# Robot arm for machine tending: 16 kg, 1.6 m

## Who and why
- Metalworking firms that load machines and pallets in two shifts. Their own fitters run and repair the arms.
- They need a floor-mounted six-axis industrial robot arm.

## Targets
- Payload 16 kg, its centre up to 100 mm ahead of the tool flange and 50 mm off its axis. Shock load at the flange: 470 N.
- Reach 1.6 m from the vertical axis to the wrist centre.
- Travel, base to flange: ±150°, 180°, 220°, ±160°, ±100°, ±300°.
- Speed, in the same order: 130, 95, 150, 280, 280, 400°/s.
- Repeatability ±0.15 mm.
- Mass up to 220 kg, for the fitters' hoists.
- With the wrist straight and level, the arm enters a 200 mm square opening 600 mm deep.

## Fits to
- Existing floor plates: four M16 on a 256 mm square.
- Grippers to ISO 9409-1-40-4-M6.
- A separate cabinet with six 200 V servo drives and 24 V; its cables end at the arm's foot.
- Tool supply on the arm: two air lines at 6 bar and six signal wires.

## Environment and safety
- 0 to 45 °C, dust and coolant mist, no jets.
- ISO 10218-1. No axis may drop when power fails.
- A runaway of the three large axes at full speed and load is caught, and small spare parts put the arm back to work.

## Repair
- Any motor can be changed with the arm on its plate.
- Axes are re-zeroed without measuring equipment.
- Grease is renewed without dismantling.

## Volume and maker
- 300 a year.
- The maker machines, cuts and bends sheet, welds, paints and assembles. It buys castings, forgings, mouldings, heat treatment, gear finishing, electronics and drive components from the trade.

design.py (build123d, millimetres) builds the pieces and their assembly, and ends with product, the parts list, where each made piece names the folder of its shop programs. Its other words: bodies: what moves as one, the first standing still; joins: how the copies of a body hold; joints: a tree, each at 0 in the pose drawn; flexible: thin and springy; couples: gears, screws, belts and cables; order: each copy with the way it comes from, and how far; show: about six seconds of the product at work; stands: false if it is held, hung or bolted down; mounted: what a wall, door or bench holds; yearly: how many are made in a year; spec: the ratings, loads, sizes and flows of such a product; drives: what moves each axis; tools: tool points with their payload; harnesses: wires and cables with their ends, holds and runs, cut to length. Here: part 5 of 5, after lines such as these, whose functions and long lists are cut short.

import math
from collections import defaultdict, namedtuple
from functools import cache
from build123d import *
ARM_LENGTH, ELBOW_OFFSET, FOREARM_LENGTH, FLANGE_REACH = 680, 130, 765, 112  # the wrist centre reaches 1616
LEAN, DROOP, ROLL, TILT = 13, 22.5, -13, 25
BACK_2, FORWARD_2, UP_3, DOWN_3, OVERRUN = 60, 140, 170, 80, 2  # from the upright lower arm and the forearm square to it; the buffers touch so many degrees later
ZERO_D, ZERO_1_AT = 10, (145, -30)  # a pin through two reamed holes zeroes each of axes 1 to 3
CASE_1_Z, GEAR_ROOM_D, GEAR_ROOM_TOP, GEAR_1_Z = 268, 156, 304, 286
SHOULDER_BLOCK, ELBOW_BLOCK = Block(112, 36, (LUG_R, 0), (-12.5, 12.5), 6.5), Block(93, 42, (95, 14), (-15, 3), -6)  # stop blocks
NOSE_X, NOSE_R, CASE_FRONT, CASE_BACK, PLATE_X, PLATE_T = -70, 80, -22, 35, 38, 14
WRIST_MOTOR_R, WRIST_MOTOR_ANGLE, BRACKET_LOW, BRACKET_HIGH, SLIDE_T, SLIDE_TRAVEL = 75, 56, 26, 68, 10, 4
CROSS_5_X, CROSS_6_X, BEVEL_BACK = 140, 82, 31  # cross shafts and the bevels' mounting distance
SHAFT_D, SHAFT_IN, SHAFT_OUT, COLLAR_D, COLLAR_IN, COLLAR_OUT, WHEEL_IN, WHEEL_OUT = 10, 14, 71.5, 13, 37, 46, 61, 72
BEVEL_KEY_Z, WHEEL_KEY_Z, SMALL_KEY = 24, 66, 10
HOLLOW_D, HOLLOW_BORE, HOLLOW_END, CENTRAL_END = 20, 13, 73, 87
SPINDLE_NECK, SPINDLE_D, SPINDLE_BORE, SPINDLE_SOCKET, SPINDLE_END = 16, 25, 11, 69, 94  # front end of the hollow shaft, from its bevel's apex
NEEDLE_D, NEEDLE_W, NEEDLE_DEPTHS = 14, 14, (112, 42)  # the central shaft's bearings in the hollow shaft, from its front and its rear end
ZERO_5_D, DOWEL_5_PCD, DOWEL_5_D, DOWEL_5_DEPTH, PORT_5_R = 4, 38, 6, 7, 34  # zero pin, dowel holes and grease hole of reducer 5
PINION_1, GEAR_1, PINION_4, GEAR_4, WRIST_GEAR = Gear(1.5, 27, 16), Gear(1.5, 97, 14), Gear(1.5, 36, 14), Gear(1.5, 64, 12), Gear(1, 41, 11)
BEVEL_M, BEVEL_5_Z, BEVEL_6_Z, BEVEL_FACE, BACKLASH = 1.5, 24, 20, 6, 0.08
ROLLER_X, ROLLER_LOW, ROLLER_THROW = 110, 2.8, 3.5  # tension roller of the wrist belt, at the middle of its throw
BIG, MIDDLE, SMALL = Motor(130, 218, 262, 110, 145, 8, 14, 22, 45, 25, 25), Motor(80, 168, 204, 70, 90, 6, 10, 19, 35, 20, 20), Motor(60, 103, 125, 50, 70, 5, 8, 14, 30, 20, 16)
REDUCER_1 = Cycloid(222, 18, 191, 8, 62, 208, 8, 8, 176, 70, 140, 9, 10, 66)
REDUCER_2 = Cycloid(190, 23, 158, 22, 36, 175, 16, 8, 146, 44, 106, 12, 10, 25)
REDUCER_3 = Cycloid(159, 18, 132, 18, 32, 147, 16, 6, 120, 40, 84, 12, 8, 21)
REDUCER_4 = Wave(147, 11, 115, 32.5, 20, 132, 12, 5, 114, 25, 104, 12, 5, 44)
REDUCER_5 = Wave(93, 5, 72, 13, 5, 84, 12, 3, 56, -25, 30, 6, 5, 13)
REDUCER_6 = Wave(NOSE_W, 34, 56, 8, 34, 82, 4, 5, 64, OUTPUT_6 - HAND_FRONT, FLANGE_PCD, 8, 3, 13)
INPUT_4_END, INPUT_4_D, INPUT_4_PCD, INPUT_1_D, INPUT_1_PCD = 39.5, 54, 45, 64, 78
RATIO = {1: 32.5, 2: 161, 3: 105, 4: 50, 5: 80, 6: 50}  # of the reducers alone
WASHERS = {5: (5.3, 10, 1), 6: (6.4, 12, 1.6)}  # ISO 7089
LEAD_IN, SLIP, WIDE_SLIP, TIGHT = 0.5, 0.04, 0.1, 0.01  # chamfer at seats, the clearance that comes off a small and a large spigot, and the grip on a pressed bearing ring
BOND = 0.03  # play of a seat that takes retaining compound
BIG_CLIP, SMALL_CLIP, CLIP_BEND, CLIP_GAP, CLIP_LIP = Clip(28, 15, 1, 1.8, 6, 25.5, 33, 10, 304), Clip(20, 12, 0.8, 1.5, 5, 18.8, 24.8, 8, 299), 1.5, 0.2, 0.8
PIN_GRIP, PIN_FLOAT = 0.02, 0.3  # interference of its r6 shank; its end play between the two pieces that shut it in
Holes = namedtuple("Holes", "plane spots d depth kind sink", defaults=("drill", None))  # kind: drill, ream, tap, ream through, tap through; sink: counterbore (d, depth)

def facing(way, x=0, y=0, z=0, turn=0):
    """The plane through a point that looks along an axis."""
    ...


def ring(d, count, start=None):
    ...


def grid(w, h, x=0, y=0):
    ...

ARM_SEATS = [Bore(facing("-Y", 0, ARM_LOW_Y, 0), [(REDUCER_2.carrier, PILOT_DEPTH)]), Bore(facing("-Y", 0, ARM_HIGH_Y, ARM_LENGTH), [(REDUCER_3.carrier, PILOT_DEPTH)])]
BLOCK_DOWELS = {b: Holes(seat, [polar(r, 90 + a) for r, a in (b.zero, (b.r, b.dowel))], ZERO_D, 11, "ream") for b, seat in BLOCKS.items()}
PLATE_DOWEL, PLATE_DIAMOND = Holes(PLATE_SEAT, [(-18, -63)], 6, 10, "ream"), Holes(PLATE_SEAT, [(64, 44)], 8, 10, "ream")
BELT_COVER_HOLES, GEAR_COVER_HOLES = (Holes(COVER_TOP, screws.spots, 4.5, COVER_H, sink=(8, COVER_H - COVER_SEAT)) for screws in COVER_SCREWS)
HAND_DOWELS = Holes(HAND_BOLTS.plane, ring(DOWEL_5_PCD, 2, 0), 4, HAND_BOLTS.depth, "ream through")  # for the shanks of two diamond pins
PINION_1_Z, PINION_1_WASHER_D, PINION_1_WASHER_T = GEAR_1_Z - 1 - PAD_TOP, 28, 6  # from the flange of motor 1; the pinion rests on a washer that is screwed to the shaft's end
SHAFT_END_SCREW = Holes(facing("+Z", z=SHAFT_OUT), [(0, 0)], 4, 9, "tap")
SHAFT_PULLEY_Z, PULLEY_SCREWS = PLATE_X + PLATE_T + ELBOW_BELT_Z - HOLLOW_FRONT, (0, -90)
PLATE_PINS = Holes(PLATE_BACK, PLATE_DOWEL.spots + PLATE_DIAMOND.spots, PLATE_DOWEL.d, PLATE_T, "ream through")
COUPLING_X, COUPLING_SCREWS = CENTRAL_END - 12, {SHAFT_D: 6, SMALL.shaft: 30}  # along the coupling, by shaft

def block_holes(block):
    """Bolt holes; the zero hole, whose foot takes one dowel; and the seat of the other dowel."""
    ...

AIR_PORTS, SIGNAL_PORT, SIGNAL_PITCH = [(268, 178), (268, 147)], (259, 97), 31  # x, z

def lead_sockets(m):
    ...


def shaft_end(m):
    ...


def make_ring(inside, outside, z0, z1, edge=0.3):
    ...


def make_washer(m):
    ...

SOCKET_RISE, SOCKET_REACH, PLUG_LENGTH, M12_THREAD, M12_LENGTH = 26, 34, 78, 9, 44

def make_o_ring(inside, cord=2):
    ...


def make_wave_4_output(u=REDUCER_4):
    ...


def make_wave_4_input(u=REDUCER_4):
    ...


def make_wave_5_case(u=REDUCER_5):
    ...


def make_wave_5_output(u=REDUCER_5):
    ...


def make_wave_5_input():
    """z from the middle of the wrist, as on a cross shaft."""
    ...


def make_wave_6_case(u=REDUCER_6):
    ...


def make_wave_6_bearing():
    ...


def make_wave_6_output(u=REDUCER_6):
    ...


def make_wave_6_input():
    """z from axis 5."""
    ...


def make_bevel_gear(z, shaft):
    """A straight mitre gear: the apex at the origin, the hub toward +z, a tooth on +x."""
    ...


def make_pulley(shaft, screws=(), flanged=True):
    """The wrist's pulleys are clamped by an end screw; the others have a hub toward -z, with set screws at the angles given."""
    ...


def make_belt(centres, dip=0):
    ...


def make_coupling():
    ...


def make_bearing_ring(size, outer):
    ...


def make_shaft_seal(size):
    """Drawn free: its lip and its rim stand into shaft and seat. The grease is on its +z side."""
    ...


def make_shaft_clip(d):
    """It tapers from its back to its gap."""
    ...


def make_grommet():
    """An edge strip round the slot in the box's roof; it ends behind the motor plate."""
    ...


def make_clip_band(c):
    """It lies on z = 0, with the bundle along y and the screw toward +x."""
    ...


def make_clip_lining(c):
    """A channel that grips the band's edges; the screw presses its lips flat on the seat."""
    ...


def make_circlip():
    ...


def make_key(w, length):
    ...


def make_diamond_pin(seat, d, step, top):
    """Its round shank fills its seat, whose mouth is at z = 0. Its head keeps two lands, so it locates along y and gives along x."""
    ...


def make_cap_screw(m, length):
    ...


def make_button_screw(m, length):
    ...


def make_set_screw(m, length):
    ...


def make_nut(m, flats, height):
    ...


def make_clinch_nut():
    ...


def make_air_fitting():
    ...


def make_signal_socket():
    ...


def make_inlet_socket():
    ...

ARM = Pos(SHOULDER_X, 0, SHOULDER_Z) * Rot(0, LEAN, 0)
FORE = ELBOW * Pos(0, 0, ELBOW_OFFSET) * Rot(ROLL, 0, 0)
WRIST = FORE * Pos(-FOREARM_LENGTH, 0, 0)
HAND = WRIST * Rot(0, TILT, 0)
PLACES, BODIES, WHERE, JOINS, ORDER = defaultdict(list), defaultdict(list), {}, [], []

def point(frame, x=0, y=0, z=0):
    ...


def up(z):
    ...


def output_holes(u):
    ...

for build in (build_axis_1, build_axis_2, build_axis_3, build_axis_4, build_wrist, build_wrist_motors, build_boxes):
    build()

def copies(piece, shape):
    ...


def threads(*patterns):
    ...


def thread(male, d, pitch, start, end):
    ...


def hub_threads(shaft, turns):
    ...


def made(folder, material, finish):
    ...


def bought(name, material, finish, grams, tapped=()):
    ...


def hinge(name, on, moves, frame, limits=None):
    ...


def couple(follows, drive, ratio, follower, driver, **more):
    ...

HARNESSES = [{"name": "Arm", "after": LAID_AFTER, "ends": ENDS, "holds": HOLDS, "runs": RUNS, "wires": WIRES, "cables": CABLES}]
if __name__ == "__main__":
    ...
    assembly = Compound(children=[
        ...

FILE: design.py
        *copies("Reducer 4 output", make_wave_4_output()),  # Reducer 4 output
        *copies("Reducer 4 input", make_wave_4_input()),  # Reducer 4 input
        *copies("Reducer 5 case", make_wave_5_case()),  # Reducer 5 case
        *copies("Reducer 5 output", make_wave_5_output()),  # Reducer 5 output
        *copies("Reducer 5 input", make_wave_5_input()),  # Reducer 5 input
        *copies("Reducer 6 case", make_wave_6_case()),  # Reducer 6 case
        *copies("Reducer 6 output", make_wave_6_output()),  # Reducer 6 output
        *copies("Reducer 6 bearing", make_wave_6_bearing()),  # Reducer 6 bearing
        *copies("Reducer 6 input", make_wave_6_input()),  # Reducer 6 input
        *copies("Bevel gear 20", make_bevel_gear(BEVEL_6_Z, SHAFT_D)),  # Bevel gear 20
        *copies("Bevel gear 24", make_bevel_gear(BEVEL_5_Z, SHAFT_D)),  # Bevel gear 24
        *copies("Hollow bevel gear", make_bevel_gear(BEVEL_5_Z, SPINDLE_NECK)),  # Hollow bevel gear
        *copies("Wrist pulley", make_pulley(SHAFT_D)),  # Wrist pulley
        *copies("Motor pulley", make_pulley(SMALL.shaft, [0], flanged=False)),  # Motor pulley
        *copies("Shaft pulley", make_pulley(HOLLOW_D, PULLEY_SCREWS)),  # Shaft pulley

        *copies("Wrist belt", make_belt(CROSS_5_X, ROLLER_THROW)),  # Wrist belt
        *copies("Elbow belt", make_belt(WRIST_MOTOR_R)),  # Elbow belt
        *copies("Coupling", make_coupling()),  # Coupling
        *copies("Bearing 6808 inner", make_bearing_ring("6808", False)),  # Bearing 6808 inner
        *copies("Bearing 6808 outer", make_bearing_ring("6808", True)),  # Bearing 6808 outer
        *copies("Bearing 6702 inner", make_bearing_ring("6702", False)),  # Bearing 6702 inner
        *copies("Bearing 6702 outer", make_bearing_ring("6702", True)),  # Bearing 6702 outer
        *copies("Needle bearing", make_ring(SHAFT_D + BOND, NEEDLE_D + 3 * TIGHT, 0, NEEDLE_W)),  # Needle bearing
        *copies("Grommet", make_grommet()),  # Grommet
        *copies("Cable clip 28 band", make_clip_band(BIG_CLIP)),  # Cable clip 28 band
        *copies("Cable clip 28 lining", make_clip_lining(BIG_CLIP)),  # Cable clip 28 lining
        *copies("Cable clip 20 band", make_clip_band(SMALL_CLIP)),  # Cable clip 20 band
        *copies("Cable clip 20 lining", make_clip_lining(SMALL_CLIP)),  # Cable clip 20 lining
        *copies("Earth lock washer", make_ring(6.4, 11, 0, 0.7, 0.1)),  # Earth lock washer
        *copies("Lock washer M4", make_ring(4.3, 8, 0, 0.5, 0.1)),  # Lock washer M4
        *copies("Earth stud", make_ring(0, 4, 0, 10)),  # Earth stud
        *copies("Nut M4", make_nut(4, 7, 3.2)),  # Nut M4
        *copies("Washer M5", make_washer(5)),  # Washer M5
        *copies("Washer M6", make_washer(6)),  # Washer M6
        *copies("Painted washer M5", make_washer(5)),  # Painted washer M5
        *copies("Painted washer M6", make_washer(6)),  # Painted washer M6
        *copies("Seal 50x65", make_shaft_seal("50x65")),  # Seal 50x65
        *copies("Seal 13x22", make_shaft_seal("13x22")),  # Seal 13x22
        *copies("Seal 25x32", make_shaft_seal("25x32")),  # Seal 25x32
        *copies("Seal 25x35", make_shaft_seal("25x35")),  # Seal 25x35
        *copies("Seal 40x52", make_shaft_seal("40x52")),  # Seal 40x52
        *copies("Sealing cap", make_ring(0, 35, 0, 7)),  # Sealing cap
        *copies("Circlip", make_circlip()),  # Circlip
        *copies("Shaft circlip 10", make_shaft_clip(SHAFT_D)),  # Shaft circlip 10
        *copies("End washer", make_ring(4.3, 12, 0, 1, 0.1)),  # End washer
        *copies("Pinion washer", make_ring(5.3, 20, 0, 1.5, 0.1)),  # Pinion washer
        *copies("Turret pinion washer", make_ring(WASHERS[6][0], PINION_1_WASHER_D, 0, PINION_1_WASHER_T)),  # Turret pinion washer
        *copies("Dowel 6x20", make_ring(0, 6, 0, 20)),  # Dowel 6x20
        *copies("Diamond pin 6 on 8", make_diamond_pin(PLATE_DIAMOND, PLATE_PINS.d, -PIN_FLOAT, 10)),  # Diamond pin 6 on 8
        *copies("Diamond pin 6 on 4", make_diamond_pin(HAND_DOWELS, DOWEL_5_D, 0, DOWEL_5_DEPTH - PIN_FLOAT)),  # Diamond pin 6 on 4
        *copies("Dowel 10x20", make_ring(0, 10, 0, 20)),  # Dowel 10x20
        *copies("Diamond pin 10", make_diamond_pin(BLOCK_DOWELS[ELBOW_BLOCK], ZERO_D, -PIN_FLOAT, block_holes(ELBOW_BLOCK)[2].depth - PIN_FLOAT)),  # Diamond pin 10
        *copies("Grease plug", make_set_screw(10, 8)),  # Grease plug
        *copies("Standoff", make_ring(3, 4.2, 0, 10, 0.1)),  # Standoff
        *copies("Clinch nut", make_clinch_nut()),  # Clinch nut
        *copies("Air fitting", make_air_fitting()),  # Air fitting
        *copies("Fitting nut", make_nut(14, 17, 4)),  # Fitting nut
        *copies("Signal socket", make_signal_socket()),  # Signal socket
        *copies("Inlet socket", make_inlet_socket()),  # Inlet socket
        *copies("Bearing 6000 inner", make_bearing_ring("6000", False)),  # Bearing 6000 inner
        *copies("Bearing 6000 outer", make_bearing_ring("6000", True)),  # Bearing 6000 outer
        *copies("Bearing 6004 inner", make_bearing_ring("6004", False)),  # Bearing 6004 inner
        *copies("Bearing 6004 outer", make_bearing_ring("6004", True)),  # Bearing 6004 outer
        *copies("Bearing 6804 inner", make_bearing_ring("6804", False)),  # Bearing 6804 inner
        *copies("Bearing 6804 outer", make_bearing_ring("6804", True)),  # Bearing 6804 outer
        *copies("Bearing 6900 inner", make_bearing_ring("6900", False)),  # Bearing 6900 inner
        *copies("Bearing 6900 outer", make_bearing_ring("6900", True)),  # Bearing 6900 outer
        *copies("Button screw M3x6", make_button_screw(3, 6)),  # Button screw M3x6
        *copies("Button screw M4x20", make_button_screw(4, 20)),  # Button screw M4x20
        *copies("Button screw M4x8", make_button_screw(4, 8)),  # Button screw M4x8
        *copies("Button screw M5x16", make_button_screw(5, 16)),  # Button screw M5x16
        *copies("Button screw M6x12", make_button_screw(6, 12)),  # Button screw M6x12
        *copies("Cap screw M10x30", make_cap_screw(10, 30)),  # Cap screw M10x30
        *copies("Cap screw M3x12", make_cap_screw(3, 12)),  # Cap screw M3x12
        *copies("Cap screw M4x12", make_cap_screw(4, 12)),  # Cap screw M4x12
        *copies("Cap screw M4x20", make_cap_screw(4, 20)),  # Cap screw M4x20
        *copies("Cap screw M4x25", make_cap_screw(4, 25)),  # Cap screw M4x25
        *copies("Cap screw M4x8", make_cap_screw(4, 8)),  # Cap screw M4x8
        *copies("Cap screw M5x10", make_cap_screw(5, 10)),  # Cap screw M5x10
        *copies("Cap screw M5x12", make_cap_screw(5, 12)),  # Cap screw M5x12
        *copies("Cap screw M5x16", make_cap_screw(5, 16)),  # Cap screw M5x16
        *copies("Cap screw M5x20", make_cap_screw(5, 20)),  # Cap screw M5x20
        *copies("Cap screw M5x25", make_cap_screw(5, 25)),  # Cap screw M5x25
        *copies("Cap screw M5x35", make_cap_screw(5, 35)),  # Cap screw M5x35
        *copies("Cap screw M6x10", make_cap_screw(6, 10)),  # Cap screw M6x10
        *copies("Cap screw M6x12", make_cap_screw(6, 12)),  # Cap screw M6x12
        *copies("Cap screw M6x20", make_cap_screw(6, 20)),  # Cap screw M6x20
        *copies("Cap screw M6x40", make_cap_screw(6, 40)),  # Cap screw M6x40
        *copies("Cap screw M6x50", make_cap_screw(6, 50)),  # Cap screw M6x50
        *copies("Cap screw M6x55", make_cap_screw(6, 55)),  # Cap screw M6x55
        *copies("Cap screw M6x80", make_cap_screw(6, 80)),  # Cap screw M6x80
        *copies("Cap screw M8x25", make_cap_screw(8, 25)),  # Cap screw M8x25
        *copies("Cap screw M8x30", make_cap_screw(8, 30)),  # Cap screw M8x30
        *copies("Cap screw M8x35", make_cap_screw(8, 35)),  # Cap screw M8x35
        *copies("Key 3x10", make_key(3, 10)),  # Key 3x10
        *copies("Key 5x20", make_key(5, 20)),  # Key 5x20
        *copies("Key 6x20", make_key(6, 20)),  # Key 6x20
        *copies("Key 6x25", make_key(6, 25)),  # Key 6x25
        *copies("O ring 112", make_o_ring(112)),  # O ring 112
        *copies("O ring 117", make_o_ring(117)),  # O ring 117
        *copies("O ring 134", make_o_ring(134)),  # O ring 134
        *copies("O ring 160", make_o_ring(160)),  # O ring 160
        *copies("O ring 193", make_o_ring(193)),  # O ring 193
        *copies("O ring 36", make_o_ring(36)),  # O ring 36
        *copies("O ring 48", make_o_ring(48)),  # O ring 48
        *copies("O ring 52", make_o_ring(52)),  # O ring 52
        *copies("O ring 56", make_o_ring(56)),  # O ring 56
        *copies("O ring 58", make_o_ring(58)),  # O ring 58
        *copies("O ring 7", make_o_ring(7, 3)),  # O ring 7
        *copies("O ring 72", make_o_ring(72)),  # O ring 72
        *copies("Painted screw M10x35", make_cap_screw(10, 35)),  # Painted screw M10x35
        *copies("Painted screw M4x12", make_cap_screw(4, 12)),  # Painted screw M4x12
        *copies("Painted screw M5x80", make_cap_screw(5, 80)),  # Painted screw M5x80
        *copies("Painted screw M6x30", make_cap_screw(6, 30)),  # Painted screw M6x30
        *copies("Painted screw M6x45", make_cap_screw(6, 45)),  # Painted screw M6x45
        *copies("Painted screw M8x25", make_cap_screw(8, 25)),  # Painted screw M8x25
        *copies("Painted screw M8x35", make_cap_screw(8, 35)),  # Painted screw M8x35
        *copies("Set screw M4x5", make_set_screw(4, 5)),  # Set screw M4x5
        *copies("Set screw M4x20", make_set_screw(4, 20)),  # Set screw M4x20
        *copies("Set screw M6x6", make_set_screw(6, 6)),  # Set screw M6x6
    ])

YELLOW, BLACK, GREY = "#f6b21b paint", "#1d1d21 paint", "#55565e paint"
CAST_LIGHT = "aluminium A356"  # A356-T6: the foundry delivers it solution treated and aged
SERVO = {BIG: "AC servo motor 130 frame, 2 kW, 200 V, 6.4 N m, 3000 rpm, 24 V brake, 17-bit absolute encoder, shaft seal, angled M23 sockets",
         MIDDLE: "AC servo motor 80 frame, 1 kW, 200 V, 3.8 N m, 3000 rpm at most, 24 V brake, 17-bit absolute encoder, shaft seal, sealed M12 sockets",
         SMALL: "AC servo motor 60 frame, 400 W, 200 V, 1.27 N m, 5000 rpm at most, 24 V brake, 17-bit absolute encoder, shaft seal"}
UNIT = {1: "cycloidal reducer, hollow, size 50, 32.5 to 1, 490 N m, with main bearing and output lip seal", 2: "cycloidal reducer size 80, 161 to 1, 800 N m, with main bearing, output lip seal and input gear",
        3: "cycloidal reducer size 42, 105 to 1, 412 N m, with main bearing, output lip seal and input gear", 4: "strain wave reducer, hollow unit 32 with wide output, 50 to 1, 76 N m, crossed roller bearing, sealed",
        5: "strain wave reducer, flat unit 20, 80 to 1, 44 N m, crossed roller bearing, sealed, with grease holes", 6: "strain wave reducer, square unit 20, 50 to 1, 25 N m, sealed crossed roller bearing"}
P_CLIP = {c: f"P-clip DIN 3016, {c.d} mm, band {c.w} wide, rubber-lined steel, M{c.screw}" for c in (BIG_CLIP, SMALL_CLIP)}
SPINDLES = [("centre gear", "turret", "Centre gear-1"), ("rotor 1", "turret", "Motor 130 rotor-1"), ("rotor 2", "turret", "Motor 130 rotor-2"), ("rotor 3", "elbow", "Motor 80 rotor-1"),
            ("wave 4", "elbow", "Sleeve gear-1"), ("rotor 4", "elbow", "Motor 60 rotor-1"), ("wave 5", "forearm", "Wrist pulley-2"), ("cross shaft 5", "forearm", "Wrist pulley-1"),
            ("hollow shaft", "forearm", "Hollow shaft-1"), ("rotor 5", "elbow", "Motor 60 rotor-2"), ("input bearing 6", "hand", "Reducer 6 bearing-1"),
            ("wave 6", "input bearing 6", "Reducer 6 input-1"), ("pivot shaft", "forearm", "Wrist gear-2"), ("idler", "forearm", "Idler gear-1"), ("cross shaft 6", "forearm", "Wrist gear-1"),
            ("central shaft", "forearm", "Central shaft-1"), *[(f"belt roller {k}", "forearm", f"Bearing 6702 outer-{k}") for k in (1, 2)]]

product = {
    "name": "Six-axis industrial robot arm, 16 kg, 1.6 m",
    "yearly": 300,
    "pieces": {
        "Base": made("base", "cast iron", BLACK),
        "Turret": made("turret", "ductile iron", YELLOW),
        "Lower arm": made("lower_arm", "ductile iron", YELLOW),
        "Elbow housing": made("elbow_housing", CAST_LIGHT, YELLOW),
        "Forearm": made("forearm", CAST_LIGHT, YELLOW),
        "Wrist fork": made("wrist_fork", CAST_LIGHT, YELLOW),
        "Belt cover": made("belt_cover", CAST_LIGHT, YELLOW),
        "Gear cover": made("gear_cover", CAST_LIGHT, YELLOW),
        "Tilting housing": made("tilting_housing", "aluminium 6061-T6", YELLOW),
        "Tool flange": made("tool_flange", "steel C45", "blackened steel"),
        "Cable tube": made("cable_tube", "steel C45", "blackened steel"),
        "Centre gear": made("centre_gear", "case-hardening steel 16MnCr5", "bright steel"),
        "Turret pinion": made("turret_pinion", "case-hardening steel 16MnCr5", "bright steel"),
        "Forearm pinion": made("forearm_pinion", "case-hardening steel 16MnCr5", "bright steel"),
        "Sleeve gear": made("sleeve_gear", "case-hardening steel 16MnCr5", "bright steel"),
        "Wrist gear": made("wrist_gear", "case-hardening steel 16MnCr5", "bright steel"),
        "Idler gear": made("idler_gear", "case-hardening steel 16MnCr5", "bright steel"),
        "Idler stud": made("idler_stud", "steel C45", "bright steel"),
        "Hub spacer": made("hub_spacer", "steel C45", "bright steel"),
        "Seal retainer": made("seal_retainer", "aluminium 6061-T6", "aluminium"),
        "Bevel spindle": made("bevel_spindle", "alloy steel 42CrMo4", "bright steel"),
        "Stop pin": made("stop_pin", "structural steel S355", "blackened steel"),
        "Belt eccentric": made("belt_eccentric", "steel C45", "bright steel"),
        "Bearing cartridge": made("bearing_cartridge", "steel C45", "bright steel"),
        "Cross shaft": made("cross_shaft", "alloy steel 42CrMo4", "bright steel"),
        "Hollow shaft": made("hollow_shaft", "alloy steel 42CrMo4", "bright steel"),
        "Central shaft": made("central_shaft", "bearing steel 100Cr6", "bright steel"),
        "Motor plate": made("motor_plate", "aluminium 6061-T6", "aluminium"),
        "Motor bracket": made("motor_bracket", "aluminium 6061-T6", "aluminium"),
        "Stop block": made("stop_block", "steel C45", "blackened steel"),
        "Box cover": made("box_cover", "steel DC01", GREY),
        "Box tray": made("box_tray", "steel DC01", GREY),
        "Box lid": made("box_lid", "steel DC01", GREY),
        "Cable hood": made("cable_hood", "steel DC01", GREY),
        "Connector panel": made("connector_panel", "structural steel S355", BLACK),
        "Board hanger": made("board_hanger", "structural steel S355", "zinc steel"),
        "Bottom cover": made("bottom_cover", "steel DC01", "zinc steel"),
        "Cable post": made("cable_post", "structural steel S355", BLACK),
        "Cable guide": made("cable_guide", "structural steel S355", BLACK),
        "Cable bracket": made("cable_bracket", "structural steel S355", BLACK),
        "Cable saddle": made("cable_saddle", "structural steel S355", BLACK),
        "Belt gasket": made("belt_gasket", "rubber NBR", "black rubber"),
        "Gear gasket": made("gear_gasket", "rubber NBR", "black rubber"),
        "Stop pad": made("stop_pad", "TPU", "black rubber"),
        "Stop sleeve": made("stop_sleeve", "TPU", "black rubber"),
        "Elbow stop block": made("elbow_stop_block", "steel C45", "blackened steel"),
        "Tube liner": made("tube_liner", "PA12", "white plastic"),
        "Pilot ring": made("pilot_ring", "aluminium 6061-T6", "aluminium"),
        "Motor slide": made("motor_slide", "aluminium 6061-T6", "aluminium"),
        "Seal sleeve": made("seal_sleeve", "alloy steel 42CrMo4", "bright steel"),
        "Glide pan": made("glide_pan", "HDPE", "white plastic"),
        "Lead carrier": made("lead_carrier", "structural steel S355", "zinc steel"),
        "Battery board": made("battery_board", "FR4", "green plastic"),
        "Motor 130 housing": bought(SERVO[BIG], "aluminium", BLACK, 2700),
        "Motor 130 stator": bought(SERVO[BIG], "electrical steel", "copper", 4200),
        "Motor 130 rotor": bought(SERVO[BIG], "steel", "bright steel", 2700, threads(shaft_end(BIG))),
        "Motor 130 brake": bought(SERVO[BIG], "steel", "blackened steel", 2200),
        "Motor 130 encoder": bought(SERVO[BIG], "PBT-GF30", "green plastic", 80),
        "Motor 80 housing": bought(SERVO[MIDDLE], "aluminium", BLACK, 1100, [t for mouth in lead_sockets(MIDDLE) for t in thread(True, 12, 1, point(mouth.location), point(mouth.location, z=M12_THREAD))]),
        "Motor 80 stator": bought(SERVO[MIDDLE], "electrical steel", "copper", 1300),
        "Motor 80 rotor": bought(SERVO[MIDDLE], "steel", "bright steel", 950, threads(shaft_end(MIDDLE))),
        "Motor 80 brake": bought(SERVO[MIDDLE], "steel", "blackened steel", 750),
        "Motor 80 encoder": bought(SERVO[MIDDLE], "PBT-GF30", "green plastic", 50),
        "Motor 60 housing": bought(SERVO[SMALL], "aluminium", BLACK, 480),
        "Motor 60 stator": bought(SERVO[SMALL], "electrical steel", "copper", 420),
        "Motor 60 rotor": bought(SERVO[SMALL], "steel", "bright steel", 370, threads(shaft_end(SMALL))),
        "Motor 60 brake": bought(SERVO[SMALL], "steel", "blackened steel", 250),
        "Motor 60 encoder": bought(SERVO[SMALL], "PBT-GF30", "green plastic", 20),
        "Motor socket": bought(SERVO[BIG], "zinc", "nickel", 80, thread(True, 23, 1, [0, SOCKET_REACH - 10, SOCKET_RISE], [0, SOCKET_REACH, SOCKET_RISE])),
        "Motor socket flange": bought(SERVO[BIG], "zinc", "nickel", 9),
        "Motor plug": bought("M23 cable plug, screened; power insert 6 pins, 630 V, 28 A, or signal insert 9 pins", "zinc", "nickel", 110, thread(False, 23, 1, [0, 0, 0], [0, 0, 10])),
        "Power plug M12": bought("M12 power cable plug, M-coded, 5 pins and earth, 630 V, 8 A, IP67", "PA6", "black plastic", 20, thread(False, 12, 1, [0, 0, 0], [0, 0, M12_THREAD + 1])),
        "Encoder plug M12": bought("M12 cable plug, screened, 8 pins, 30 V, 2 A, IP67", "PA6", "black plastic", 20, thread(False, 12, 1, [0, 0, 0], [0, 0, M12_THREAD + 1])),
        "Motor cap": bought("self-adhesive encoder cap 31 mm", "PC", "#ffd21e plastic", 1),
        "Reducer 1 case": bought(UNIT[1], "alloy steel", "blackened steel", 4000),
        "Reducer 1 carrier": bought(UNIT[1], "alloy steel", "grey steel", 10500, threads(output_holes(REDUCER_1))),
        "Reducer 1 seal": bought(UNIT[1], "rubber FKM", "black rubber", 25),
        "Reducer 1 input": bought(UNIT[1], "alloy steel", "bright steel", 650, threads(Holes(facing("-Z", z=CASE_1_Z - GEAR_1_Z), ring(INPUT_1_PCD, 6), 5, 9))),
        "Reducer 2 case": bought(UNIT[2], "alloy steel", YELLOW, 2500),
        "Reducer 2 carrier": bought(UNIT[2], "alloy steel", "grey steel", 7000, threads(output_holes(REDUCER_2))),
        "Reducer 2 seal": bought(UNIT[2], "rubber FKM", "black rubber", 21),
        "Reducer 2 input gear": bought(UNIT[2], "alloy steel", "bright steel", 350),
        "Reducer 3 case": bought(UNIT[3], "alloy steel", YELLOW, 1600),
        "Reducer 3 carrier": bought(UNIT[3], "alloy steel", "grey steel", 4400, threads(output_holes(REDUCER_3))),
        "Reducer 3 seal": bought(UNIT[3], "rubber FKM", "black rubber", 17),
        "Reducer 3 input gear": bought(UNIT[3], "alloy steel", "bright steel", 190),
        "Reducer 4 case": bought(UNIT[4], "alloy steel", "grey steel", 2600),
        "Reducer 4 output": bought(UNIT[4], "bearing steel", "bright steel", 1300, threads(output_holes(REDUCER_4))),
        "Reducer 4 input": bought(UNIT[4], "alloy steel", "bright steel", 300, threads(Holes(facing("-Z", z=-INPUT_4_END), ring(INPUT_4_PCD, 6), 4, 6.5))),
        "Reducer 5 case": bought(UNIT[5], "alloy steel", "grey steel", 420),
        "Reducer 5 output": bought(UNIT[5], "bearing steel", "bright steel", 290, threads(output_holes(REDUCER_5))),
        "Reducer 5 input": bought(UNIT[5], "alloy steel", "bright steel", 150, threads(SHAFT_END_SCREW)),
        "Reducer 6 case": bought(UNIT[6], "alloy steel", BLACK, 620),
        "Reducer 6 output": bought(UNIT[6], "bearing steel", "blackened steel", 450, threads(output_holes(REDUCER_6))),
        "Reducer 6 bearing": bought(UNIT[6], "bearing steel", "bright steel", 30),
        "Reducer 6 input": bought(UNIT[6], "alloy steel", "bright steel", 160),
        "Bevel gear 20": bought("mitre gear module 1.5, 20 teeth, hardened, bore 10 with keyway", "case-hardening steel", "grey steel", 50, thread(False, 4, 0.7, [0, 11, BEVEL_KEY_Z], [0, 5, BEVEL_KEY_Z])),
        "Bevel gear 24": bought("mitre gear module 1.5, 24 teeth, hardened, bore 10 with keyway", "case-hardening steel", "grey steel", 60, thread(False, 4, 0.7, [0, 11, BEVEL_KEY_Z], [0, 5, BEVEL_KEY_Z])),
        "Hollow bevel gear": bought("mitre gear module 1.5, 24 teeth, hardened teeth, hub bored to 16", "case-hardening steel", "grey steel", 64, thread(False, 4, 0.7, [0, 14, BEVEL_KEY_Z], [0, 8, BEVEL_KEY_Z])),
        "Wrist pulley": bought("timing pulley HTD 5M, 24 teeth, 9 mm belt, bore 10, keyway", "aluminium 6061", "aluminium", 32),
        "Motor pulley": bought("timing pulley HTD 5M, 24 teeth, 9 mm belt, no flanges, bore 14, keyway", "aluminium 6061", "aluminium", 32, hub_threads(SMALL.shaft, [0])),
        "Shaft pulley": bought("timing pulley HTD 5M, 24 teeth, 9 mm belt, bore 20, two set screws", "aluminium 6061", "aluminium", 34, hub_threads(HOLLOW_D, PULLEY_SCREWS)),
        "Wrist belt": {**bought("timing belt HTD 5M, 9 wide, endless, 400 long", "rubber", "black rubber", 14), "flexible": True},
        "Elbow belt": {**bought("timing belt HTD 5M, 9 wide, endless, 270 long", "rubber", "black rubber", 10), "flexible": True},
        "Coupling": bought("bellows coupling 30 x 38, bores 10 and 14 with keyways, 4.5 N m", "aluminium", "aluminium", 45, [t for d, z in COUPLING_SCREWS.items() for t in thread(False, 4, 0.7, [0, 14, z], [0, d / 2, z])]),
        "Bearing 6808 inner": bought("thin section bearing 40 x 52 x 7, radial, 3.4 kN", "bearing steel", "bright steel", 12),
        "Bearing 6808 outer": bought("thin section bearing 40 x 52 x 7, radial, 3.4 kN", "bearing steel", "bright steel", 21),
        "Bearing 6702 inner": bought("thin section bearing 15 x 21 x 4, radial, sealed, 0.9 kN", "bearing steel", "bright steel", 1.2),
        "Bearing 6702 outer": bought("thin section bearing 15 x 21 x 4, radial, sealed, 0.9 kN", "bearing steel", "bright steel", 2.2),
        "Needle bearing": bought("drawn cup needle bearing HK1014-2RS, 10 x 14 x 14, sealed", "bearing steel", "bright steel", 4.6),
        "Grommet": bought("edge protection strip for 1.5 mm sheet, 273 long", "rubber EPDM", "black rubber", 3.8),
        "Cable clip 28 band": bought(P_CLIP[BIG_CLIP], "steel", "zinc steel", 17.4),
        "Cable clip 28 lining": {**bought(P_CLIP[BIG_CLIP], "rubber", "black rubber", 3.8), "flexible": True},
        "Cable clip 20 band": bought(P_CLIP[SMALL_CLIP], "steel", "zinc steel", 8.2),
        "Cable clip 20 lining": {**bought(P_CLIP[SMALL_CLIP], "rubber", "black rubber", 2.1), "flexible": True},
        "Earth lock washer": bought("serrated lock washer DIN 6798 A 6.4", "spring steel", "zinc steel", 0.4),
        "Lock washer M4": bought("serrated lock washer DIN 6798 A 4.3", "spring steel", "zinc steel", 0.2),
        "Earth stud": {"bought": "STUD M4x10"},
        "Nut M4": {"bought": "ISO4032 M4", "finish": "zinc steel"},
        "Washer M5": {"bought": "ISO7089 M5"},
        "Washer M6": {"bought": "ISO7089 M6"},
        "Painted washer M5": {"bought": "ISO7089 M5", "finish": YELLOW},
        "Painted washer M6": {"bought": "ISO7089 M6", "finish": YELLOW},
        "Seal 50x65": bought("rotary shaft seal 50 x 65 x 8, type A, fkm", "rubber FKM", "black rubber", 18),
        "Seal 13x22": bought("rotary shaft seal 13 x 22 x 5, type A, fkm", "rubber FKM", "black rubber", 3),
        "Seal 25x32": bought("rotary shaft seal 25 x 32 x 5, type A, fkm", "rubber FKM", "black rubber", 3),
        "Seal 25x35": bought("rotary shaft seal 25 x 35 x 7, type A, fkm", "rubber FKM", "black rubber", 6),
        "Seal 40x52": bought("rotary shaft seal 40 x 52 x 5, type A, fkm", "rubber FKM", "black rubber", 8),
        "Sealing cap": bought("gearbox end cap 35 x 7, rubber-covered steel", "rubber NBR", "black rubber", 8),
        "Circlip": {**bought("bore circlip DIN 472 22 x 1", "spring steel", "blackened steel", 1), "flexible": True},
        "Shaft circlip 10": {**bought("shaft circlip DIN 471 10 x 1, groove 9.6 x 1.1", "spring steel", "blackened steel", 0.4), "flexible": True},
        "End washer": bought("large washer ISO 7093 M4", "steel", "zinc steel", 1),
        "Pinion washer": bought("shaft end washer 5.3 x 20 x 1.5", "steel", "zinc steel", 3.4),
        "Turret pinion washer": bought("shaft end washer 6.4 x 28 x 6", "steel", "blackened steel", 27),
        "Dowel 6x20": {"bought": "ISO2338 6x20"},
        "Diamond pin 6 on 8": bought("diamond locating pin, hardened and ground, shank 8 r6 x 9.7, head 5.98 x 10.3", "tool steel", "bright steel", 5.1),
        "Diamond pin 6 on 4": bought("diamond locating pin, hardened and ground, shank 4 r6 x 6, head 5.98 x 6.7", "tool steel", "bright steel", 1.4),
        "Dowel 10x20": {"bought": "ISO2338 10x20"},
        "Diamond pin 10": bought("diamond locating pin, hardened and ground, shank 10 r6 x 10.7, head 9.98 x 11", "tool steel", "bright steel", 10.7),
        "Grease plug": bought("screw plug M10 x 8 with sealing coat, hexagon socket", "steel", YELLOW, 4, thread(True, 10, 1.5, [0, 0, 0], [0, 0, -8])),
        "Standoff": {"bought": "STANDOFF M3x10"},
        "Clinch nut": {"bought": "CLINCH M4"},
        "Air fitting": bought("bulkhead air coupling M14x1 for 6 mm tube, 10 bar", "brass", "nickel", 45, thread(True, 14, 1, [0, 0, 0], [0, 0, -14])),
        "Fitting nut": bought("panel nut M14x1", "brass", "nickel", 4, thread(False, 14, 1, [0, 0, 0], [0, 0, 4])),
        "Signal socket": bought("flanged circular socket size 28, 6 pins, 60 V, 3 A", "zinc", "nickel", 45, threads(Holes(Plane.XY, grid(SIGNAL_PITCH, SIGNAL_PITCH), 3, 4))),
        "Inlet socket": bought("heavy-duty bulkhead connector size 10 B, modular crimp inserts and earth, 250 V, 16 A for motors 1 and 2, 10 A for the rest", "aluminium", "light grey paint", 190),
        "Bearing 6000 inner": {"bought": "BEARING 6000"},
        "Bearing 6000 outer": {"bought": "BEARING 6000"},
        "Bearing 6004 inner": {"bought": "BEARING 6004"},
        "Bearing 6004 outer": {"bought": "BEARING 6004"},
        "Bearing 6804 inner": {"bought": "BEARING 6804"},
        "Bearing 6804 outer": {"bought": "BEARING 6804"},
        "Bearing 6900 inner": {"bought": "BEARING 6900"},
        "Bearing 6900 outer": {"bought": "BEARING 6900"},
        "Button screw M3x6": {"bought": "ISO7380 M3x6", "finish": "zinc steel"},
        "Button screw M4x20": {"bought": "ISO7380 M4x20", "finish": "blackened steel"},
        "Button screw M4x8": {"bought": "ISO7380 M4x8", "finish": "blackened steel"},
        "Button screw M5x16": {"bought": "ISO7380 M5x16", "finish": "blackened steel"},
        "Button screw M6x12": {"bought": "ISO7380 M6x12", "finish": "blackened steel"},
        "Cap screw M10x30": {"bought": "ISO4762 M10x30", "finish": "blackened steel"},
        "Cap screw M3x12": {"bought": "ISO4762 M3x12", "finish": "blackened steel"},
        "Cap screw M4x12": {"bought": "ISO4762 M4x12", "finish": "blackened steel"},
        "Cap screw M4x20": {"bought": "ISO4762 M4x20", "finish": "blackened steel"},
        "Cap screw M4x25": {"bought": "ISO4762 M4x25", "finish": "blackened steel"},
        "Cap screw M4x8": {"bought": "ISO4762 M4x8", "finish": "blackened steel"},
        "Cap screw M5x10": {"bought": "ISO4762 M5x10", "finish": "blackened steel"},
        "Cap screw M5x12": {"bought": "ISO4762 M5x12", "finish": "blackened steel"},
        "Cap screw M5x16": {"bought": "ISO4762 M5x16", "finish": "blackened steel"},
        "Cap screw M5x20": {"bought": "ISO4762 M5x20", "finish": "blackened steel"},
        "Cap screw M5x25": {"bought": "ISO4762 M5x25", "finish": "blackened steel"},
        "Cap screw M5x35": {"bought": "ISO4762 M5x35", "finish": "blackened steel"},
        "Cap screw M6x10": {"bought": "ISO4762 M6x10", "finish": "zinc steel"},
        "Cap screw M6x12": {"bought": "ISO4762 M6x12", "finish": "blackened steel"},
        "Cap screw M6x20": {"bought": "ISO4762 M6x20", "finish": "blackened steel"},
        "Cap screw M6x40": {"bought": "ISO4762 M6x40", "finish": "blackened steel"},
        "Cap screw M6x50": {"bought": "ISO4762 M6x50", "finish": "blackened steel"},
        "Cap screw M6x55": {"bought": "ISO4762 M6x55", "finish": "blackened steel"},
        "Cap screw M6x80": {"bought": "ISO4762 M6x80", "finish": "blackened steel"},
        "Cap screw M8x25": {"bought": "ISO4762 M8x25", "finish": "blackened steel"},
        "Cap screw M8x30": {"bought": "ISO4762 M8x30", "finish": "blackened steel"},
        "Cap screw M8x35": {"bought": "ISO4762 M8x35", "finish": "blackened steel"},
        "Key 3x10": bought("parallel key DIN6885 A 3 x 3 x 10, steel C45", "steel C45", "bright steel", 0.66),
        "Key 5x20": bought("parallel key DIN6885 A 5 x 5 x 20, steel C45", "steel C45", "bright steel", 3.71),
        "Key 6x20": bought("parallel key DIN6885 A 6 x 6 x 20, steel C45", "steel C45", "bright steel", 5.29),
        "Key 6x25": bought("parallel key DIN6885 A 6 x 6 x 25, steel C45", "steel C45", "bright steel", 6.7),
        "O ring 112": {"bought": "ORING 112x2"},
        "O ring 117": {"bought": "ORING 117x2"},
        "O ring 134": {"bought": "ORING 134x2"},
        "O ring 160": {"bought": "ORING 160x2"},
        "O ring 193": {"bought": "ORING 193x2"},
        "O ring 36": {"bought": "ORING 36x2"},
        "O ring 48": {"bought": "ORING 48x2"},
        "O ring 52": {"bought": "ORING 52x2"},
        "O ring 56": {"bought": "ORING 56x2"},
        "O ring 58": {"bought": "ORING 58x2"},
        "O ring 7": {"bought": "ORING 7x3"},
        "O ring 72": {"bought": "ORING 72x2"},
        "Painted screw M10x35": {"bought": "ISO4762 M10x35", "finish": YELLOW},
        "Painted screw M4x12": {"bought": "ISO4762 M4x12", "finish": YELLOW},
        "Painted screw M5x80": {"bought": "ISO4762 M5x80", "finish": YELLOW},
        "Painted screw M6x30": {"bought": "ISO4762 M6x30", "finish": YELLOW},
        "Painted screw M6x45": {"bought": "ISO4762 M6x45", "finish": YELLOW},
        "Painted screw M8x25": {"bought": "ISO4762 M8x25", "finish": YELLOW},
        "Painted screw M8x35": {"bought": "ISO4762 M8x35", "finish": YELLOW},
        "Set screw M4x5": {"bought": "ISO4026 M4x5", "finish": "blackened steel"},
        "Set screw M4x20": {"bought": "ISO4026 M4x20", "finish": "blackened steel"},
        "Set screw M6x6": {"bought": "ISO4026 M6x6", "finish": "blackened steel"},
    },
    "bodies": dict(BODIES),
    "joins": JOINS,
    "joints": [
        hinge("axis 1", "base", "turret", up(CASE_1_Z), [-170, 170]),
        hinge("axis 2", "turret", "lower arm", ARM * ARM_SEATS[0].plane.location, [LEAN - BACK_2, LEAN + FORWARD_2]),
        hinge("axis 3", "lower arm", "elbow", ARM * ARM_SEATS[1].plane.location, [-UP_3 - LEAN - DROOP, DOWN_3 - LEAN - DROOP]),
        hinge("axis 4", "elbow", "forearm", FORE * facing("+X", NOSE_X).location, [-180 - ROLL, 180 - ROLL]),
        hinge("axis 5", "forearm", "hand", WRIST * facing("+Y").location, [-120 - TILT, 120 - TILT]),
        hinge("axis 6", "hand", "flange", WHERE["Tool flange-1"], [-360, 360]),
        *[hinge(body, on, body, WHERE[copy]) for body, on, copy in SPINDLES],
    ],
    "couples": [
        couple("centre gear", "axis 1", -RATIO[1], "Reducer 1 input-1", "Reducer 1 carrier-1", unit=True),
        couple("rotor 1", "centre gear", -GEAR_1.z / PINION_1.z, "Turret pinion-1", "Centre gear-1"),
        couple("rotor 2", "axis 2", RATIO[2], "Reducer 2 input gear-1", "Reducer 2 carrier-1", unit=True),
        couple("rotor 3", "axis 3", -RATIO[3], "Reducer 3 input gear-1", "Reducer 3 carrier-1", unit=True),
        couple("wave 4", "axis 4", -RATIO[4], "Reducer 4 input-1", "Reducer 4 output-1", unit=True),
        couple("rotor 4", "wave 4", -GEAR_4.z / PINION_4.z, "Forearm pinion-1", "Sleeve gear-1"),
        couple("wave 5", "axis 5", RATIO[5], "Reducer 5 input-1", "Reducer 5 output-1", unit=True),
        couple("cross shaft 5", "wave 5", None, "Wrist pulley-1", "Wrist pulley-2", belt="Wrist belt-1"),
        couple("hollow shaft", "cross shaft 5", -1, "Hollow bevel gear-1", "Bevel gear 24-1"),
        couple("rotor 5", "hollow shaft", None, "Motor pulley-1", "Shaft pulley-1", belt="Elbow belt-1"),  # motor 5 also turns by the angle of axis 4
        couple("wave 6", "axis 6", -RATIO[6], "Reducer 6 input-1", "Reducer 6 output-1", unit=True),
        couple("input bearing 6", "axis 5", 1, "Bevel gear 20-4", "Bevel gear 20-3"),
        couple("pivot shaft", "wave 6", -1, "Bevel gear 20-3", "Bevel gear 20-4"),
        couple("idler", "pivot shaft", -1, "Idler gear-1", "Wrist gear-2"),
        couple("cross shaft 6", "idler", -1, "Wrist gear-1", "Idler gear-1"),
        couple("central shaft", "cross shaft 6", -1, "Bevel gear 20-1", "Bevel gear 20-2"),
    ],
    "drives": [  # the lower of what the motor gives through its gearing and what the reducer bears
        {"joint": "axis 1", "by": ["Motor 130 stator-1", "Motor 130 rotor-1"], "rated": 490, "peak": 1200, "speed": 145, "brake": True},
        {"joint": "axis 2", "by": ["Motor 130 stator-2", "Motor 130 rotor-2"], "rated": 800, "peak": 2000, "speed": 110, "brake": True},
        {"joint": "axis 3", "by": ["Motor 80 stator-1", "Motor 80 rotor-1"], "rated": 340, "peak": 1000, "speed": 170, "brake": True},
        {"joint": "axis 4", "by": ["Motor 60 stator-1", "Motor 60 rotor-1"], "rated": 70, "peak": 200, "speed": 320, "brake": True},
        {"joint": "axis 5", "by": ["Motor 60 stator-2", "Motor 60 rotor-2"], "rated": 44, "peak": 100, "speed": 320, "brake": True, "with": "axis 4"},
        {"joint": "axis 6", "by": ["Motor 60 stator-3", "Motor 60 rotor-3"], "rated": 25, "peak": 56, "speed": 450, "brake": True, "with": "axis 4"},  # and with axis 5
    ],
    "tools": [{"on": "Tool flange-1", "at": point(HAND, -FLANGE_REACH), "payload_kg": 16}],
    "harnesses": HARNESSES,
    "order": ORDER,
    "show": [
        {"move": {"axis 1": -55, "axis 2": 50, "axis 3": -35, "axis 4": 13, "axis 5": -70, "axis 6": -180}, "seconds": 1.5},
        {"move": {"axis 2": 15, "axis 3": -50, "axis 5": -90}, "seconds": 1},
        {"move": {"axis 1": 60, "axis 4": 103, "axis 5": 40, "axis 6": 190}, "seconds": 1.5},
        {"move": {"axis 2": 55, "axis 3": -45, "axis 4": 13, "axis 5": -75}, "seconds": 1.2},
        {"move": {f"axis {n}": 0 for n in range(1, 7)}, "seconds": 1.3},
    ],
    "stands": False,
    "mounted": ["Base-1"],
    "spec": {"grams": 200000,
             "volts": 200, "mates": [["Tool flange-1", "PCD 40"]],
             "loads": [{"on": "Tool flange-1", "newtons": 470, "way": [0, 0, -1], "at": point(HAND, -FLANGE_REACH)}],  # the payload at 3 g
             "flows": [{"of": "air", "bar": 6, "in": point(WHERE[f"Air fitting-{k}"], z=44), "out": point(WHERE[f"Air fitting-{k + 2}"], z=44), "bore": 4} for k in (1, 2)]},
}
